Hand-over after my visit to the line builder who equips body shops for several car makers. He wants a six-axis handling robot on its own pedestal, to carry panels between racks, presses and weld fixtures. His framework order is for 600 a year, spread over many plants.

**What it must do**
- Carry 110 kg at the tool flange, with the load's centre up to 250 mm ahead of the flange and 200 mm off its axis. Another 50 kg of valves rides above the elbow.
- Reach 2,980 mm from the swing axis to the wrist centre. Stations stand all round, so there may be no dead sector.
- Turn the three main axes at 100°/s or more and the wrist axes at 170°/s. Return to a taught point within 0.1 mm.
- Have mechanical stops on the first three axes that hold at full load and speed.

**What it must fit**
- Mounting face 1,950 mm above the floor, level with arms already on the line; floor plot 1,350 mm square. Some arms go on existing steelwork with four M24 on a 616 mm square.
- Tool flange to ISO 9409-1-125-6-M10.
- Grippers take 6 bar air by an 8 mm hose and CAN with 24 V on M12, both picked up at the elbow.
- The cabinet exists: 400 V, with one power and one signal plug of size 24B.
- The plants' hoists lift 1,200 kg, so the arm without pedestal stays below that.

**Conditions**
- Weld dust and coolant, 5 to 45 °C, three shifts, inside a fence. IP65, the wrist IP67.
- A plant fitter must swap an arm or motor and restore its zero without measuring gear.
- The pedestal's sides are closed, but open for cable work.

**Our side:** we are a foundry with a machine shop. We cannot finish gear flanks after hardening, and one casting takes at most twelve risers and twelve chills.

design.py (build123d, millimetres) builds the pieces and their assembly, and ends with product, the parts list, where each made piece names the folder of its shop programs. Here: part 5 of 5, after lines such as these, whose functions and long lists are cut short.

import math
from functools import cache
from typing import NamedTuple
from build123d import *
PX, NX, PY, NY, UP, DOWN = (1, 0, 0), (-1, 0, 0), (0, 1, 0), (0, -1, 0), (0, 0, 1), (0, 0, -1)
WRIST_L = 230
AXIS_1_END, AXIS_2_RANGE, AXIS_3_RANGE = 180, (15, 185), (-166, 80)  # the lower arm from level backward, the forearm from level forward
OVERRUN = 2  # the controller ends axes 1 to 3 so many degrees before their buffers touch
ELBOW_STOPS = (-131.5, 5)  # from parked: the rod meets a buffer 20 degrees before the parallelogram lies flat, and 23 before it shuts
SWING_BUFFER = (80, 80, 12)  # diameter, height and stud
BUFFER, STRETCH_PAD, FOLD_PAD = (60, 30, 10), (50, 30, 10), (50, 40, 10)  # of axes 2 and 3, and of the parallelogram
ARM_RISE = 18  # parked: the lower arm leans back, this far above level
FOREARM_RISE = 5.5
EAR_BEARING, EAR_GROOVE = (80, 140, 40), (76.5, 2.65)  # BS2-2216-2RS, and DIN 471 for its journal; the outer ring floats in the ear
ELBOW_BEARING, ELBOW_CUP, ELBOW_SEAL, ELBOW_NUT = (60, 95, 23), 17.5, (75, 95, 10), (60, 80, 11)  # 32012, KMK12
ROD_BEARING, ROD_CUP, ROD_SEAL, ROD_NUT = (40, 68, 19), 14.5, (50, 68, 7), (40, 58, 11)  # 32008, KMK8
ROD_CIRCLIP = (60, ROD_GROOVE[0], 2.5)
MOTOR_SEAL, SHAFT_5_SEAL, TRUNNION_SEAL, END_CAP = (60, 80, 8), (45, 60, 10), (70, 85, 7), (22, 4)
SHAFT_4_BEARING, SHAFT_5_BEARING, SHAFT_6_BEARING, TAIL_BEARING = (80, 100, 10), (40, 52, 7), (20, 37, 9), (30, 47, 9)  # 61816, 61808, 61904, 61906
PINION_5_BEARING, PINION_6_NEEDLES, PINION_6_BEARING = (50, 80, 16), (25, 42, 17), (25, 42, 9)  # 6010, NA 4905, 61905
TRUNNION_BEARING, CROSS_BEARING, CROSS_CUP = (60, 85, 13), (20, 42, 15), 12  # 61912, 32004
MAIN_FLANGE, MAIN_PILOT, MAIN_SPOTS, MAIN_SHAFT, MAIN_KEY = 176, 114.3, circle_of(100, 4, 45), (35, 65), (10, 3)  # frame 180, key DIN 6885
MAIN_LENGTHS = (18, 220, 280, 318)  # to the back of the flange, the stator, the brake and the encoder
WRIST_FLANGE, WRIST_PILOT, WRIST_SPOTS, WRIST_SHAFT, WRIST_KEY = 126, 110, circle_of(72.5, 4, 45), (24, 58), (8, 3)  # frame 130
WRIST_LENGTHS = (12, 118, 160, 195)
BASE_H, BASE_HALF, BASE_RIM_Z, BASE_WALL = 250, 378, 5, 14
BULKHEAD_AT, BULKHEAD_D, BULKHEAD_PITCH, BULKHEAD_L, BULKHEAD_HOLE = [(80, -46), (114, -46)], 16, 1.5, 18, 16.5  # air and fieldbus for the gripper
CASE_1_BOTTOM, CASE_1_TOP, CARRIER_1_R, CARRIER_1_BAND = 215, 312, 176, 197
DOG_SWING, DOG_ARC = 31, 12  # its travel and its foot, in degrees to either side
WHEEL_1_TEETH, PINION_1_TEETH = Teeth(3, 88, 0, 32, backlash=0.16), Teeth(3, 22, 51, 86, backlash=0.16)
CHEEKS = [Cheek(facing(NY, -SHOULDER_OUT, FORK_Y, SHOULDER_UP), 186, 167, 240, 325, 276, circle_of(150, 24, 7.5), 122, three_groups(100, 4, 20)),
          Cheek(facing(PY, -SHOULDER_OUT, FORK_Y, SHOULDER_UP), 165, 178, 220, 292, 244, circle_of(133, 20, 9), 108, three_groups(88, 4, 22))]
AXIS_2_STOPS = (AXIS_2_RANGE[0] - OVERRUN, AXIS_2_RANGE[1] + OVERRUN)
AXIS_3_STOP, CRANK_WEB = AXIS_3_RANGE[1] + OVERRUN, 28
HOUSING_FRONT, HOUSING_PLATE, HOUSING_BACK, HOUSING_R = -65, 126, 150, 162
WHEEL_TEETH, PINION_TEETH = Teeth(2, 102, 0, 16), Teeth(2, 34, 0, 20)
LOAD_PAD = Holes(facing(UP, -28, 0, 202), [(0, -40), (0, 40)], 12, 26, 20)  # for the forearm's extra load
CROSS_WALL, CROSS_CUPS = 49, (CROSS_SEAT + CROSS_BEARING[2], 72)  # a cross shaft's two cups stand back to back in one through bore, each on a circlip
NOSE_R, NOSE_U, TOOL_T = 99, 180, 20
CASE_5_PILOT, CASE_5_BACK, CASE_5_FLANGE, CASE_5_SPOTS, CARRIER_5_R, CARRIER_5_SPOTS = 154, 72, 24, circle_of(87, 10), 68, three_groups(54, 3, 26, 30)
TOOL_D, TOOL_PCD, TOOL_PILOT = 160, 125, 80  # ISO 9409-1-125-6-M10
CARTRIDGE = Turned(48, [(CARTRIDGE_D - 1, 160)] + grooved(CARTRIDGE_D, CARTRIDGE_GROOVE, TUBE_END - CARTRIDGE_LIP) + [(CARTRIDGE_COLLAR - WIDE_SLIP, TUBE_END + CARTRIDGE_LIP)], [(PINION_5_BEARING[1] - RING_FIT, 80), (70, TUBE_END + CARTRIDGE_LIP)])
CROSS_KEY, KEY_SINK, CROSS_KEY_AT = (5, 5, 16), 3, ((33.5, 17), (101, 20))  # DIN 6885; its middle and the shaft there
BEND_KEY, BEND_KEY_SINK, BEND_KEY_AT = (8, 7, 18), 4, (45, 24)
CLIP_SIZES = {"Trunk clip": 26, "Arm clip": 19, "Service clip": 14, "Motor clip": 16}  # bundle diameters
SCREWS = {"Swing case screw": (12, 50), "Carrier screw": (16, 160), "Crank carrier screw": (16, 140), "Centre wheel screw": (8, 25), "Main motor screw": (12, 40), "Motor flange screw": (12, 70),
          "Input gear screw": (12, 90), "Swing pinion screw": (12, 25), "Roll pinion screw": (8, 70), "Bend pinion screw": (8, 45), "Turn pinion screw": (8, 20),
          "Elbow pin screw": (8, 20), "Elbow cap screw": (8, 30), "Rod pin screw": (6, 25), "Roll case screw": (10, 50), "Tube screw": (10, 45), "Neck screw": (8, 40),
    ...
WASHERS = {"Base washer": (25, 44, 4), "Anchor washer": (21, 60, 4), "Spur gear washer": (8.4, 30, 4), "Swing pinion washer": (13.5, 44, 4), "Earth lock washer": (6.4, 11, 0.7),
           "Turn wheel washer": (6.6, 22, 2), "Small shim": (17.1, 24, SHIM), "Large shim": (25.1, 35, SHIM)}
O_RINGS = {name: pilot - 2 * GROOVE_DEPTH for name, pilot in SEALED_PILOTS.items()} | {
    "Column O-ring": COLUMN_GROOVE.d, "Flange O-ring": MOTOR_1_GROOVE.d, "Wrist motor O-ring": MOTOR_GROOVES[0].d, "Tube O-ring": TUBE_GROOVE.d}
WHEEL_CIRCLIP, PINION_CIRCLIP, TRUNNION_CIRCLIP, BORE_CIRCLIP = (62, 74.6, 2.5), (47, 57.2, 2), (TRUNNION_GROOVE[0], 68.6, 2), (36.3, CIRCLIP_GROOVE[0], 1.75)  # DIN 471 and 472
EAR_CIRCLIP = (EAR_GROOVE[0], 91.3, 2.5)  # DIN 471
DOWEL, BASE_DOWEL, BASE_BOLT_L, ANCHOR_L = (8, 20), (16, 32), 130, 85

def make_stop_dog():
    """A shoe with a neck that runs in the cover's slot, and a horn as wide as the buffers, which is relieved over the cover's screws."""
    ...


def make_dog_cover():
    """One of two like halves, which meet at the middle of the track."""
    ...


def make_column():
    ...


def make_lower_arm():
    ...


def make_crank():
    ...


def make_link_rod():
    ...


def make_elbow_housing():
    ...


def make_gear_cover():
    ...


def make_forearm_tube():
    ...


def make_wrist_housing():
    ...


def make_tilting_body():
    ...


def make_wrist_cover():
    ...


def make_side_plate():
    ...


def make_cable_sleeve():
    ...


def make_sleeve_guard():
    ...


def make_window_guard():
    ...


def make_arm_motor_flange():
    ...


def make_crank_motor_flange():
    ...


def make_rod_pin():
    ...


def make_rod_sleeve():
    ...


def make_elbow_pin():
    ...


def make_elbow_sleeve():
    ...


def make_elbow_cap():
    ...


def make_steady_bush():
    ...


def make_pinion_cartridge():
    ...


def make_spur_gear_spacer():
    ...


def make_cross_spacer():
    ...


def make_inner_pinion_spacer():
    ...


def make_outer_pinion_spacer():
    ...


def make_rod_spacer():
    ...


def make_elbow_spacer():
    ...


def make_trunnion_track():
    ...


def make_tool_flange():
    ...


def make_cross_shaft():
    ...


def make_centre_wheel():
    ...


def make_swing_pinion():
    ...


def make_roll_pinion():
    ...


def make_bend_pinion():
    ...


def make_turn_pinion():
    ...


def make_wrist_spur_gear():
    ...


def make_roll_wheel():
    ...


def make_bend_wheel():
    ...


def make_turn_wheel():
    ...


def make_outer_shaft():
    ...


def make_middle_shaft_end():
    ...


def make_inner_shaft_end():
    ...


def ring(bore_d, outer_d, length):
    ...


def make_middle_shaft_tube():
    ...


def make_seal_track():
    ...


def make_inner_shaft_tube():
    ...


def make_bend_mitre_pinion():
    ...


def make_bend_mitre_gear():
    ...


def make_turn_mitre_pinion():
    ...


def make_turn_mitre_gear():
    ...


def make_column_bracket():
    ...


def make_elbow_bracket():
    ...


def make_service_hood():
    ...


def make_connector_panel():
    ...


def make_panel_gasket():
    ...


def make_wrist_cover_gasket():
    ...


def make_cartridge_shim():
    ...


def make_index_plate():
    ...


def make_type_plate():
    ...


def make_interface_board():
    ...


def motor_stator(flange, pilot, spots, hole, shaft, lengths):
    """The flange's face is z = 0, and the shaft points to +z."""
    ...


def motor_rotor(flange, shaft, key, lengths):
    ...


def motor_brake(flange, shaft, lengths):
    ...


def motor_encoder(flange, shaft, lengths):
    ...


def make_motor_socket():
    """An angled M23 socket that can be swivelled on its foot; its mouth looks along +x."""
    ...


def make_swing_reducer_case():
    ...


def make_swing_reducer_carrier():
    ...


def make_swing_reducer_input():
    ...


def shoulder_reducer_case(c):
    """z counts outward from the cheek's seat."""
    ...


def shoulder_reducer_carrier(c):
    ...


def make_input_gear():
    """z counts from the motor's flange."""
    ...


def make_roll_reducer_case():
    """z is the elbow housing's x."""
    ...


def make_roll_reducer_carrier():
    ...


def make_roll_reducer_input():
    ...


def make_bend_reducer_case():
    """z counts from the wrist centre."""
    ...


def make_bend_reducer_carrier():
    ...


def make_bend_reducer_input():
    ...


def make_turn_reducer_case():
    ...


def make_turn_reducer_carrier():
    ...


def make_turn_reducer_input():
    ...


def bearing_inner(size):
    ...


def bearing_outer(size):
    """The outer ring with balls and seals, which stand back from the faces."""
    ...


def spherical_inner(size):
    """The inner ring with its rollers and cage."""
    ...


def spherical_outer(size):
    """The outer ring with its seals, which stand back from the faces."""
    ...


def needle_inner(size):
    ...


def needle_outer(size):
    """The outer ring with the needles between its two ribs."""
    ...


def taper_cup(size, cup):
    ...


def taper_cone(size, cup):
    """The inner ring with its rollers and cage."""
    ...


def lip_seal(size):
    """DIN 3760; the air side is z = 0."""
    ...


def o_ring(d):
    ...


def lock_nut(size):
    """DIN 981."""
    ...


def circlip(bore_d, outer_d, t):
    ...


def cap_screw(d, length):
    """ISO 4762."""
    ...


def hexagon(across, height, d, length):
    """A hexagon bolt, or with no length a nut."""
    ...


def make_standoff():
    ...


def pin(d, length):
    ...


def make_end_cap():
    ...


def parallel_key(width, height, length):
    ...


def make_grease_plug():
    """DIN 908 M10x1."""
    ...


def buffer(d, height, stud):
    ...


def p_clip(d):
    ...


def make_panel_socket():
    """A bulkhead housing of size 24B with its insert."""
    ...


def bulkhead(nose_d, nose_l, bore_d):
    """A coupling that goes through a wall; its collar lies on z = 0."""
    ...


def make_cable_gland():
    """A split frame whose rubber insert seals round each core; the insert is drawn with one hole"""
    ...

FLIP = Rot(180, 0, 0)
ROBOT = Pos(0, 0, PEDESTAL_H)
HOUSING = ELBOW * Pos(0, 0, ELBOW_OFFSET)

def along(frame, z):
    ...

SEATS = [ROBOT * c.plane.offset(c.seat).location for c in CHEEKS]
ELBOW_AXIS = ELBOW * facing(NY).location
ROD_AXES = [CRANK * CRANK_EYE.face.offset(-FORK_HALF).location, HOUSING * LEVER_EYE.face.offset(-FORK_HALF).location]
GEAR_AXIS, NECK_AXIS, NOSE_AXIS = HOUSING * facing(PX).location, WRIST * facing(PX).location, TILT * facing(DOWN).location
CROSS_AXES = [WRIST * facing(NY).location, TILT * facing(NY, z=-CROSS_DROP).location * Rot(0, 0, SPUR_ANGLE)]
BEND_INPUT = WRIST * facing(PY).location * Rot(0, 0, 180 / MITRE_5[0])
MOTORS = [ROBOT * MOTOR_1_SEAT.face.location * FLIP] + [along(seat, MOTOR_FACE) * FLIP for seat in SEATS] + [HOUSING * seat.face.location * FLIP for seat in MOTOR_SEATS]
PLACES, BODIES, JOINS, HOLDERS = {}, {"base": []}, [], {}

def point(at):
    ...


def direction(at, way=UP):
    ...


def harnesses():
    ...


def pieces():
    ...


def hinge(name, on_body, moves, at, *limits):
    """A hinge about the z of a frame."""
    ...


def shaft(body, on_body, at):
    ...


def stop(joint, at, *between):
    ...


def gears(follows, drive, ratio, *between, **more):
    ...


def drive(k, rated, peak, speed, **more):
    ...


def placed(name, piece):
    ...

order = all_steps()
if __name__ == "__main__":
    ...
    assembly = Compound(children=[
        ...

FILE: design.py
        *placed("Stop dog", make_stop_dog()),  # Stop dog
        *placed("Dog cover", make_dog_cover()),  # Dog cover
        *placed("Cable gland", make_cable_gland()),  # Cable gland
        *placed("Trunk clip", p_clip(CLIP_SIZES["Trunk clip"])),  # Trunk clip
        *placed("Earth lock washer", ring(*WASHERS["Earth lock washer"])),  # Earth lock washer
        *placed("Index plate", make_index_plate()),  # Index plate
        *placed("Swing reducer case", make_swing_reducer_case()),  # Swing reducer case
        *placed("Swing reducer carrier", make_swing_reducer_carrier()),  # Swing reducer carrier
        *placed("Swing reducer input", make_swing_reducer_input()),  # Swing reducer input
        *placed("Swing O-ring", o_ring(O_RINGS["Swing O-ring"])),  # Swing O-ring
        *placed("Centre wheel", make_centre_wheel()),  # Centre wheel
        *placed("Column", make_column()),  # Column
        *placed("Column O-ring", o_ring(O_RINGS["Column O-ring"])),  # Column O-ring
        *placed("Cable sleeve", make_cable_sleeve()),  # Cable sleeve
        *placed("Sleeve guard", make_sleeve_guard()),  # Sleeve guard
        *placed("Window guard", make_window_guard()),  # Window guard
        *placed("Sleeve O-ring", o_ring(O_RINGS["Sleeve O-ring"])),  # Sleeve O-ring
        *placed("Flange O-ring", o_ring(O_RINGS["Flange O-ring"])),  # Flange O-ring
        *placed("Main motor stator", motor_stator(MAIN_FLANGE, MAIN_PILOT, MAIN_SPOTS, 13.5, MAIN_SHAFT, MAIN_LENGTHS)),  # Main motor stator
        *placed("Main motor brake", motor_brake(MAIN_FLANGE, MAIN_SHAFT, MAIN_LENGTHS)),  # Main motor brake
        *placed("Main motor encoder", motor_encoder(MAIN_FLANGE, MAIN_SHAFT, MAIN_LENGTHS)),  # Main motor encoder
        *placed("Main motor socket", make_motor_socket()),  # Main motor socket
        *placed("Main motor rotor", motor_rotor(MAIN_FLANGE, MAIN_SHAFT, MAIN_KEY, MAIN_LENGTHS)),  # Main motor rotor
        *placed("Swing pinion", make_swing_pinion()),  # Swing pinion
        *placed("Swing pinion washer", ring(*WASHERS["Swing pinion washer"])),  # Swing pinion washer
        *placed("Grease plug", make_grease_plug()),  # Grease plug
        *placed("Buffer", buffer(*BUFFER)),  # Buffer
        *placed("Swing buffer", buffer(*SWING_BUFFER)),  # Swing buffer
        *placed("Stretch buffer", buffer(*STRETCH_PAD)),  # Stretch buffer
        *placed("Type plate", make_type_plate()),  # Type plate
        *placed("Column bracket", make_column_bracket()),  # Column bracket
        *placed("Arm clip", p_clip(CLIP_SIZES["Arm clip"])),  # Arm clip
        *placed("Motor clip", p_clip(CLIP_SIZES["Motor clip"])),  # Motor clip
        *placed("Service clip", p_clip(CLIP_SIZES["Service clip"])),  # Service clip
        *placed("Lower arm", make_lower_arm()),  # Lower arm
        *placed("Elbow bearing cup", taper_cup(ELBOW_BEARING, ELBOW_CUP)),  # Elbow bearing cup
        *placed("Elbow bearing cone", taper_cone(ELBOW_BEARING, ELBOW_CUP)),  # Elbow bearing cone
        *placed("Elbow seal", lip_seal(ELBOW_SEAL)),  # Elbow seal
        *placed("Crank", make_crank()),  # Crank
        *placed("Ear bearing inner ring", spherical_inner(EAR_BEARING)),  # Ear bearing inner ring
        *placed("Ear bearing outer ring", spherical_outer(EAR_BEARING)),  # Ear bearing outer ring
        *placed("Ear circlip", circlip(*EAR_CIRCLIP)),  # Ear circlip
        *placed("Link rod", make_link_rod()),  # Link rod
        *placed("Rod circlip", circlip(*ROD_CIRCLIP)),  # Rod circlip
        *placed("Rod bearing cup", taper_cup(ROD_BEARING, ROD_CUP)),  # Rod bearing cup
        *placed("Rod bearing cone", taper_cone(ROD_BEARING, ROD_CUP)),  # Rod bearing cone
        *placed("Rod seal", lip_seal(ROD_SEAL)),  # Rod seal
        *placed("Rod pin", make_rod_pin()),  # Rod pin
        *placed("Rod sleeve", make_rod_sleeve()),  # Rod sleeve
        *placed("Rod lock nut", lock_nut(ROD_NUT)),  # Rod lock nut
        *placed("Arm reducer case", shoulder_reducer_case(CHEEKS[0])),  # Arm reducer case
        *placed("Arm reducer carrier", shoulder_reducer_carrier(CHEEKS[0])),  # Arm reducer carrier
        *placed("Arm O-ring", o_ring(O_RINGS["Arm O-ring"])),  # Arm O-ring
        *placed("Arm motor flange", make_arm_motor_flange()),  # Arm motor flange
        *placed("Motor seal", lip_seal(MOTOR_SEAL)),  # Motor seal
        *placed("Arm input gear", make_input_gear()),  # Arm input gear
        *placed("Crank reducer case", shoulder_reducer_case(CHEEKS[1])),  # Crank reducer case
        *placed("Crank reducer carrier", shoulder_reducer_carrier(CHEEKS[1])),  # Crank reducer carrier
        *placed("Crank O-ring", o_ring(O_RINGS["Crank O-ring"])),  # Crank O-ring
        *placed("Crank motor flange", make_crank_motor_flange()),  # Crank motor flange
        *placed("Crank input gear", make_input_gear()),  # Crank input gear
        *placed("Elbow housing", make_elbow_housing()),  # Elbow housing
        *placed("Fold buffer", buffer(*FOLD_PAD)),  # Fold buffer
        *placed("Roll reducer case", make_roll_reducer_case()),  # Roll reducer case
        *placed("Roll reducer carrier", make_roll_reducer_carrier()),  # Roll reducer carrier
        *placed("Roll reducer input", make_roll_reducer_input()),  # Roll reducer input
        *placed("Roll O-ring", o_ring(O_RINGS["Roll O-ring"])),  # Roll O-ring
        *placed("Middle shaft seal", lip_seal(SHAFT_5_SEAL)),  # Middle shaft seal
        *placed("Forearm tube", make_forearm_tube()),  # Forearm tube
        *placed("Tube O-ring", o_ring(O_RINGS["Tube O-ring"])),  # Tube O-ring
        *placed("Wrist housing", make_wrist_housing()),  # Wrist housing
        *placed("Cross bearing cone", taper_cone(CROSS_BEARING, CROSS_CUP)),  # Cross bearing cone
        *placed("Cross bearing cup", taper_cup(CROSS_BEARING, CROSS_CUP)),  # Cross bearing cup
        *placed("Bore circlip", circlip(*BORE_CIRCLIP)),  # Bore circlip
        *placed("Cross shaft", make_cross_shaft()),  # Cross shaft
        *placed("Key", parallel_key(*CROSS_KEY)),  # Key
        *placed("Bend key", parallel_key(*BEND_KEY)),  # Bend key
        *placed("Small shim", ring(*WASHERS["Small shim"])),  # Small shim
        *placed("Large shim", ring(*WASHERS["Large shim"])),  # Large shim
        *placed("Turn mitre gear", make_turn_mitre_gear()),  # Turn mitre gear
        *placed("Bend mitre pinion", make_bend_mitre_pinion()),  # Bend mitre pinion
        *placed("Bend pinion bearing inner ring", bearing_inner(PINION_5_BEARING)),  # Bend pinion bearing inner ring
        *placed("Bend pinion bearing outer ring", bearing_outer(PINION_5_BEARING)),  # Bend pinion bearing outer ring
        *placed("Pinion circlip", circlip(*PINION_CIRCLIP)),  # Pinion circlip
        *placed("Turn mitre pinion", make_turn_mitre_pinion()),  # Turn mitre pinion
        *placed("End cap", make_end_cap()),  # End cap
        *placed("Turn pinion bearing inner ring", bearing_inner(PINION_6_BEARING)),  # Turn pinion bearing inner ring
        *placed("Turn pinion bearing outer ring", bearing_outer(PINION_6_BEARING)),  # Turn pinion bearing outer ring
        *placed("Needle bearing inner ring", needle_inner(PINION_6_NEEDLES)),  # Needle bearing inner ring
        *placed("Needle bearing outer ring", needle_outer(PINION_6_NEEDLES)),  # Needle bearing outer ring
        *placed("Pinion cartridge", make_pinion_cartridge()),  # Pinion cartridge
        *placed("Cartridge shim", make_cartridge_shim()),  # Cartridge shim
        *placed("Cartridge O-ring", o_ring(O_RINGS["Cartridge O-ring"])),  # Cartridge O-ring
        *placed("Bend reducer case", make_bend_reducer_case()),  # Bend reducer case
        *placed("Bend reducer carrier", make_bend_reducer_carrier()),  # Bend reducer carrier
        *placed("Bend reducer input", make_bend_reducer_input()),  # Bend reducer input
        *placed("Bend O-ring", o_ring(O_RINGS["Bend O-ring"])),  # Bend O-ring
        *placed("Bend mitre gear", make_bend_mitre_gear()),  # Bend mitre gear
        *placed("Tilting body", make_tilting_body()),  # Tilting body
        *placed("Trunnion seal", lip_seal(TRUNNION_SEAL)),  # Trunnion seal
        *placed("Turn reducer case", make_turn_reducer_case()),  # Turn reducer case
        *placed("Turn reducer carrier", make_turn_reducer_carrier()),  # Turn reducer carrier
        *placed("Turn reducer input", make_turn_reducer_input()),  # Turn reducer input
        *placed("Turn O-ring", o_ring(O_RINGS["Turn O-ring"])),  # Turn O-ring
        *placed("Trunnion bearing inner ring", bearing_inner(TRUNNION_BEARING)),  # Trunnion bearing inner ring
        *placed("Trunnion bearing outer ring", bearing_outer(TRUNNION_BEARING)),  # Trunnion bearing outer ring
        *placed("Trunnion circlip", circlip(*TRUNNION_CIRCLIP)),  # Trunnion circlip
        *placed("Dowel", pin(*DOWEL)),  # Dowel
        *placed("Side plate", make_side_plate()),  # Side plate
        *placed("Spur gear spacer", make_spur_gear_spacer()),  # Spur gear spacer
        *placed("Cross spacer", make_cross_spacer()),  # Cross spacer
        *placed("Inner pinion spacer", make_inner_pinion_spacer()),  # Inner pinion spacer
        *placed("Outer pinion spacer", make_outer_pinion_spacer()),  # Outer pinion spacer
        *placed("Rod spacer", make_rod_spacer()),  # Rod spacer
        *placed("Elbow spacer", make_elbow_spacer()),  # Elbow spacer
        *placed("Trunnion track", make_trunnion_track()),  # Trunnion track
        *placed("Wrist spur gear", make_wrist_spur_gear()),  # Wrist spur gear
        *placed("Spur gear washer", ring(*WASHERS["Spur gear washer"])),  # Spur gear washer
        *placed("Wrist cover gasket", make_wrist_cover_gasket()),  # Wrist cover gasket
        *placed("Wrist cover", make_wrist_cover()),  # Wrist cover
        *placed("Gauge cap", buffer(18, 10, 6)),  # Gauge cap
        *placed("Tool flange", make_tool_flange()),  # Tool flange
        *placed("Outer shaft", make_outer_shaft()),  # Outer shaft
        *placed("Outer shaft bearing inner ring", bearing_inner(SHAFT_4_BEARING)),  # Outer shaft bearing inner ring
        *placed("Outer shaft bearing outer ring", bearing_outer(SHAFT_4_BEARING)),  # Outer shaft bearing outer ring
        *placed("Roll wheel", make_roll_wheel()),  # Roll wheel
        *placed("Wheel circlip", circlip(*WHEEL_CIRCLIP)),  # Wheel circlip
        *placed("Steady bush", make_steady_bush()),  # Steady bush
        *placed("Seal track", make_seal_track()),  # Seal track
        *placed("Middle shaft tube", make_middle_shaft_tube()),  # Middle shaft tube
        *placed("Middle shaft end", make_middle_shaft_end()),  # Middle shaft end
        *placed("Middle shaft bearing inner ring", bearing_inner(SHAFT_5_BEARING)),  # Middle shaft bearing inner ring
        *placed("Middle shaft bearing outer ring", bearing_outer(SHAFT_5_BEARING)),  # Middle shaft bearing outer ring
        *placed("Bend wheel", make_bend_wheel()),  # Bend wheel
        *placed("Inner shaft tube", make_inner_shaft_tube()),  # Inner shaft tube
        *placed("Inner shaft end", make_inner_shaft_end()),  # Inner shaft end
        *placed("Inner shaft bearing inner ring", bearing_inner(SHAFT_6_BEARING)),  # Inner shaft bearing inner ring
        *placed("Inner shaft bearing outer ring", bearing_outer(SHAFT_6_BEARING)),  # Inner shaft bearing outer ring
        *placed("Turn wheel", make_turn_wheel()),  # Turn wheel
        *placed("Turn wheel washer", ring(*WASHERS["Turn wheel washer"])),  # Turn wheel washer
        *placed("Tail bearing inner ring", bearing_inner(TAIL_BEARING)),  # Tail bearing inner ring
        *placed("Tail bearing outer ring", bearing_outer(TAIL_BEARING)),  # Tail bearing outer ring
        *placed("Gear cover", make_gear_cover()),  # Gear cover
        *placed("Elbow bracket", make_elbow_bracket()),  # Elbow bracket
        *placed("Wrist motor O-ring", o_ring(O_RINGS["Wrist motor O-ring"])),  # Wrist motor O-ring
        *placed("Wrist motor stator", motor_stator(WRIST_FLANGE, WRIST_PILOT, WRIST_SPOTS, 9, WRIST_SHAFT, WRIST_LENGTHS)),  # Wrist motor stator
        *placed("Wrist motor brake", motor_brake(WRIST_FLANGE, WRIST_SHAFT, WRIST_LENGTHS)),  # Wrist motor brake
        *placed("Wrist motor encoder", motor_encoder(WRIST_FLANGE, WRIST_SHAFT, WRIST_LENGTHS)),  # Wrist motor encoder
        *placed("Wrist motor socket", make_motor_socket()),  # Wrist motor socket
        *placed("Wrist motor rotor", motor_rotor(WRIST_FLANGE, WRIST_SHAFT, WRIST_KEY, WRIST_LENGTHS)),  # Wrist motor rotor
        *placed("Roll pinion", make_roll_pinion()),  # Roll pinion
        *placed("Bend pinion", make_bend_pinion()),  # Bend pinion
        *placed("Turn pinion", make_turn_pinion()),  # Turn pinion
        *placed("Service hood", make_service_hood()),  # Service hood
        *placed("Elbow pin", make_elbow_pin()),  # Elbow pin
        *placed("Elbow sleeve", make_elbow_sleeve()),  # Elbow sleeve
        *placed("Elbow lock nut", lock_nut(ELBOW_NUT)),  # Elbow lock nut
        *placed("Elbow cap", make_elbow_cap()),  # Elbow cap
        *placed("Panel gasket", make_panel_gasket()),  # Panel gasket
        *placed("Connector panel", make_connector_panel()),  # Connector panel
        *placed("Power socket", make_panel_socket()),  # Power socket
        *placed("Signal socket", make_panel_socket()),  # Signal socket
        *placed("Air coupling", bulkhead(14, 10, 8)),  # Air coupling
        *placed("Fieldbus coupling", bulkhead(12, 17, 0)),  # Fieldbus coupling
        *placed("Coupling nut", hexagon(19, 5, BULKHEAD_D, 0)),  # Coupling nut
        *placed("Standoff", make_standoff()),  # Standoff
        *placed("Interface board", make_interface_board()),  # Interface board
        *placed("Base washer", ring(*WASHERS["Base washer"])),  # Base washer
        *placed("Base bolt", hexagon(36, 15, 24, BASE_BOLT_L)),  # Base bolt
        *placed("Clip screw", cap_screw(*SCREWS["Clip screw"])),  # Clip screw
        *placed("Earth screw", cap_screw(*SCREWS["Earth screw"])),  # Earth screw
        *placed("Plate screw", cap_screw(*SCREWS["Plate screw"])),  # Plate screw
        *placed("Centre wheel screw", cap_screw(*SCREWS["Centre wheel screw"])),  # Centre wheel screw
        *placed("Swing case screw", cap_screw(*SCREWS["Swing case screw"])),  # Swing case screw
        *placed("Carrier screw", cap_screw(*SCREWS["Carrier screw"])),  # Carrier screw
        *placed("Swing pinion screw", cap_screw(*SCREWS["Swing pinion screw"])),  # Swing pinion screw
        *placed("Main motor screw", cap_screw(*SCREWS["Main motor screw"])),  # Main motor screw
        *placed("Bracket screw", cap_screw(*SCREWS["Bracket screw"])),  # Bracket screw
        *placed("Rod pin screw", cap_screw(*SCREWS["Rod pin screw"])),  # Rod pin screw
        *placed("Motor flange screw", cap_screw(*SCREWS["Motor flange screw"])),  # Motor flange screw
        *placed("Input gear screw", cap_screw(*SCREWS["Input gear screw"])),  # Input gear screw
        *placed("Crank carrier screw", cap_screw(*SCREWS["Crank carrier screw"])),  # Crank carrier screw
        *placed("Roll case screw", cap_screw(*SCREWS["Roll case screw"])),  # Roll case screw
        *placed("Tube screw", cap_screw(*SCREWS["Tube screw"])),  # Tube screw
        *placed("Bend case screw", cap_screw(*SCREWS["Bend case screw"])),  # Bend case screw
        *placed("Turn case screw", cap_screw(*SCREWS["Turn case screw"])),  # Turn case screw
        *placed("Side plate screw", cap_screw(*SCREWS["Side plate screw"])),  # Side plate screw
        *placed("Spur gear screw", cap_screw(*SCREWS["Spur gear screw"])),  # Spur gear screw
        *placed("Wrist cover screw", cap_screw(*SCREWS["Wrist cover screw"])),  # Wrist cover screw
        *placed("Tool flange screw", cap_screw(*SCREWS["Tool flange screw"])),  # Tool flange screw
        *placed("Neck screw", cap_screw(*SCREWS["Neck screw"])),  # Neck screw
        *placed("Gear cover screw", cap_screw(*SCREWS["Gear cover screw"])),  # Gear cover screw
        *placed("Elbow fitting screw", cap_screw(*SCREWS["Elbow fitting screw"])),  # Elbow fitting screw
        *placed("Roll pinion screw", cap_screw(*SCREWS["Roll pinion screw"])),  # Roll pinion screw
        *placed("Bend pinion screw", cap_screw(*SCREWS["Bend pinion screw"])),  # Bend pinion screw
        *placed("Turn pinion screw", cap_screw(*SCREWS["Turn pinion screw"])),  # Turn pinion screw
        *placed("Wrist motor screw", cap_screw(*SCREWS["Wrist motor screw"])),  # Wrist motor screw
        *placed("Elbow pin screw", cap_screw(*SCREWS["Elbow pin screw"])),  # Elbow pin screw
        *placed("Elbow cap screw", cap_screw(*SCREWS["Elbow cap screw"])),  # Elbow cap screw
        *placed("Socket screw", cap_screw(*SCREWS["Socket screw"])),  # Socket screw
        *placed("Board screw", cap_screw(*SCREWS["Board screw"])),  # Board screw
        *placed("Connector panel screw", cap_screw(*SCREWS["Connector panel screw"])),  # Connector panel screw
        *placed("Dog cover screw", cap_screw(*SCREWS["Dog cover screw"])),  # Dog cover screw
        *placed("Cartridge screw", cap_screw(*SCREWS["Cartridge screw"])),  # Cartridge screw
        *placed("Gland screw", cap_screw(*SCREWS["Gland screw"])),  # Gland screw
        *placed("Turn wheel screw", cap_screw(*SCREWS["Turn wheel screw"])),  # Turn wheel screw
    ])
    wrist_stage = -WHEEL_TEETH.count / PINION_TEETH.count
    swing, lean = AXIS_1_END + OVERRUN, [end - ARM_RISE for end in AXIS_2_STOPS]
    raised = {"after": {"axis 2": 70 - ARM_RISE}}
    product = {
        "name": "Six-axis handling robot on a pedestal",  # it has no guards of its own, and works inside a fence
        "yearly": 600,
        "pieces": pieces(),
        "bodies": BODIES,
        "joins": JOINS,  # dowels, keys and lip seals are tight by their standards' tolerances, and are drawn at their nominal sizes

        "joints": [hinge("axis 1", "base", "column", along(ROBOT, CASE_1_TOP), -swing, swing),
                   hinge("stop dog", "base", "stop dog", along(ROBOT, BASE_H), -2 * DOG_SWING, 0),
                   hinge("axis 2", "column", "lower arm", SEATS[0], *lean),
                   # The ranges of axes 2 and 3 hang together: the parallelogram leaves about 130 degrees of one free at each setting of the other.
                   # A buffer backs up each end of that. The controller keeps to it, and keeps the wrist off the base and the pedestal; here each has its whole range
                   hinge("axis 3", "column", "crank", SEATS[1], AXIS_3_RANGE[0] - FOREARM_RISE, AXIS_3_STOP - FOREARM_RISE) | raised,
                   hinge("elbow", "lower arm", "elbow", ELBOW_AXIS, *ELBOW_STOPS) | raised,
                   hinge("rod", "crank", "link rod", ROD_AXES[0]),
                   hinge("axis 4", "elbow", "forearm", along(GEAR_AXIS, HOUSING_FRONT), -280, 280),
                   hinge("axis 5", "forearm", "tilting body", CROSS_AXES[0], -210 - FOREARM_RISE, 30 - FOREARM_RISE),
                   hinge("axis 6", "tilting body", "tool flange", along(NOSE_AXIS, NOSE_U), -2700, 2700),
                   *[shaft(f"rotor {k + 1}", "column" if k < 3 else "elbow", at * FLIP) for k, at in enumerate(MOTORS)],
                   shaft("centre wheel", "column", along(ROBOT, CASE_1_TOP)),
                   shaft("outer shaft", "elbow", along(GEAR_AXIS, HOUSING_BACK)),
                   shaft("middle shaft", "elbow", along(NECK_AXIS, CARTRIDGE.start)),
                   shaft("inner shaft", "elbow", along(NECK_AXIS, CARTRIDGE.start)),
                   shaft("bend input", "forearm", along(BEND_INPUT, CASE_5_BACK)),
                   shaft("cross shaft 1", "tilting body", along(CROSS_AXES[0], CROSS_CUPS[0])),
                   shaft("cross shaft 2", "tilting body", along(CROSS_AXES[1], CROSS_CUPS[0])),
                   shaft("turn input", "tilting body", along(NOSE_AXIS, NOSE_U))],
        "stops": [*[stop(joint, at, "Stop dog-1", "Base-1") for joint, at in (("axis 1", swing), ("axis 1", -swing), ("stop dog", 0), ("stop dog", -2 * DOG_SWING))],
                  stop("axis 2", lean[0], "Buffer-1", "Column-1"), stop("axis 2", lean[1], "Buffer-2", "Column-1"), stop("axis 3", AXIS_3_STOP - FOREARM_RISE, "Buffer-3", "Column-1"),
                  stop("elbow", ELBOW_STOPS[0], "Stretch buffer-1", "Link rod-1"), stop("elbow", ELBOW_STOPS[1], "Fold buffer-1", "Link rod-1")],
        "followers": [{"joint": "stop dog", "between": ["Stop dog-1", "Swing buffer-2", "Swing buffer-1"], "pushed": True}],
        "loops": [{"between": ["link rod", "elbow"], "at": point(ROD_AXES[1]), "axis": direction(ROD_AXES[1])}],
        "couples": [gears("centre wheel", "axis 1", -45, "Swing reducer input-1", "Swing reducer carrier-1", unit=True),
                    gears("rotor 1", "centre wheel", -WHEEL_1_TEETH.count / PINION_1_TEETH.count, "Swing pinion-1", "Centre wheel-1"),
                    gears("rotor 2", "axis 2", 211, "Arm input gear-1", "Arm reducer carrier-1", unit=True),
                    gears("rotor 3", "axis 3", 185, "Crank input gear-1", "Crank reducer carrier-1", unit=True),
                    gears("outer shaft", "axis 4", 35, "Roll reducer input-1", "Roll reducer carrier-1", unit=True),
                    gears("rotor 4", "outer shaft", wrist_stage, "Roll pinion-1", "Roll wheel-1"),
                    gears("bend input", "axis 5", -35, "Bend reducer input-1", "Bend reducer carrier-1", unit=True),
                    gears("middle shaft", "bend input", -1, "Bend mitre pinion-1", "Bend mitre gear-1"),  # the shaft also turns by the angle of axis 4
                    gears("rotor 5", "middle shaft", wrist_stage, "Bend pinion-1", "Bend wheel-1"),
                    gears("turn input", "axis 6", 30, "Turn reducer input-1", "Turn reducer carrier-1", unit=True),
                    gears("cross shaft 2", "turn input", -1, "Turn mitre gear-2", "Turn mitre gear-3"),
                    gears("cross shaft 1", "cross shaft 2", -1, "Wrist spur gear-1", "Wrist spur gear-2"),
                    gears("inner shaft", "cross shaft 1", -1, "Turn mitre pinion-1", "Turn mitre gear-1"),  # the shaft also turns by the angles of axes 4 and 5
                    gears("rotor 6", "inner shaft", wrist_stage, "Turn pinion-1", "Turn wheel-1")],
        # No rating is above the reducer's, or above what the motor's stall torque gives through gearing of 80 to 85 %.
        "drives": [drive(1, 3100, 7800, 110), drive(2, 4900, 11000, 110), drive(3, 3700, 9300, 110),
                   drive(4, 700, 1750, 190), drive(5, 700, 1750, 190, **{"with": "axis 4"}), drive(6, 410, 1000, 230, **{"with": "axis 5"})],  # motor 6 turns with axis 4 as well
        "tools": [{"on": "Tool flange-1", "at": point(along(NOSE_AXIS, WRIST_L)), "payload_kg": 110}],
        "harnesses": harnesses(),
        "order": order,
        "show": [{"move": {"axis 2": 72, "axis 3": -5.5, "axis 5": -5.5}, "seconds": 1.2},
                 {"move": {"axis 1": -45, "axis 2": 125, "axis 3": -50, "axis 5": -50}, "seconds": 1.3},
                 {"move": {"axis 2": 85, "axis 3": -5.5, "axis 5": -5.5}, "seconds": 1},
                 {"move": {"axis 1": 70, "axis 4": 90, "axis 5": -60, "axis 6": 180}, "seconds": 1.4},
                 {"move": {"axis 2": 120, "axis 3": -45, "axis 4": 0, "axis 5": -45, "axis 6": 90}, "seconds": 1},
                 {"move": {f"axis {k}": 0 for k in range(1, 7)}, "seconds": 1.6}],
        "stands": False,
        "mounted": [copy for copy in BODIES["base"] if copy.startswith(("Pedestal foot", "Anchor stud"))],
        "spec": {"grams": 1070000 + 700000,
                 "mates": [["Tool flange-1", f"PCD {TOOL_PCD}"]],
                 "loads": [{"on": "Tool flange-1", "newtons": 1080, "way": DOWN}, {"on": "Elbow housing-1", "newtons": 490, "way": DOWN, "at": point(HOUSING * LOAD_PAD.face.location)}],
                 "volts": 400},
    }
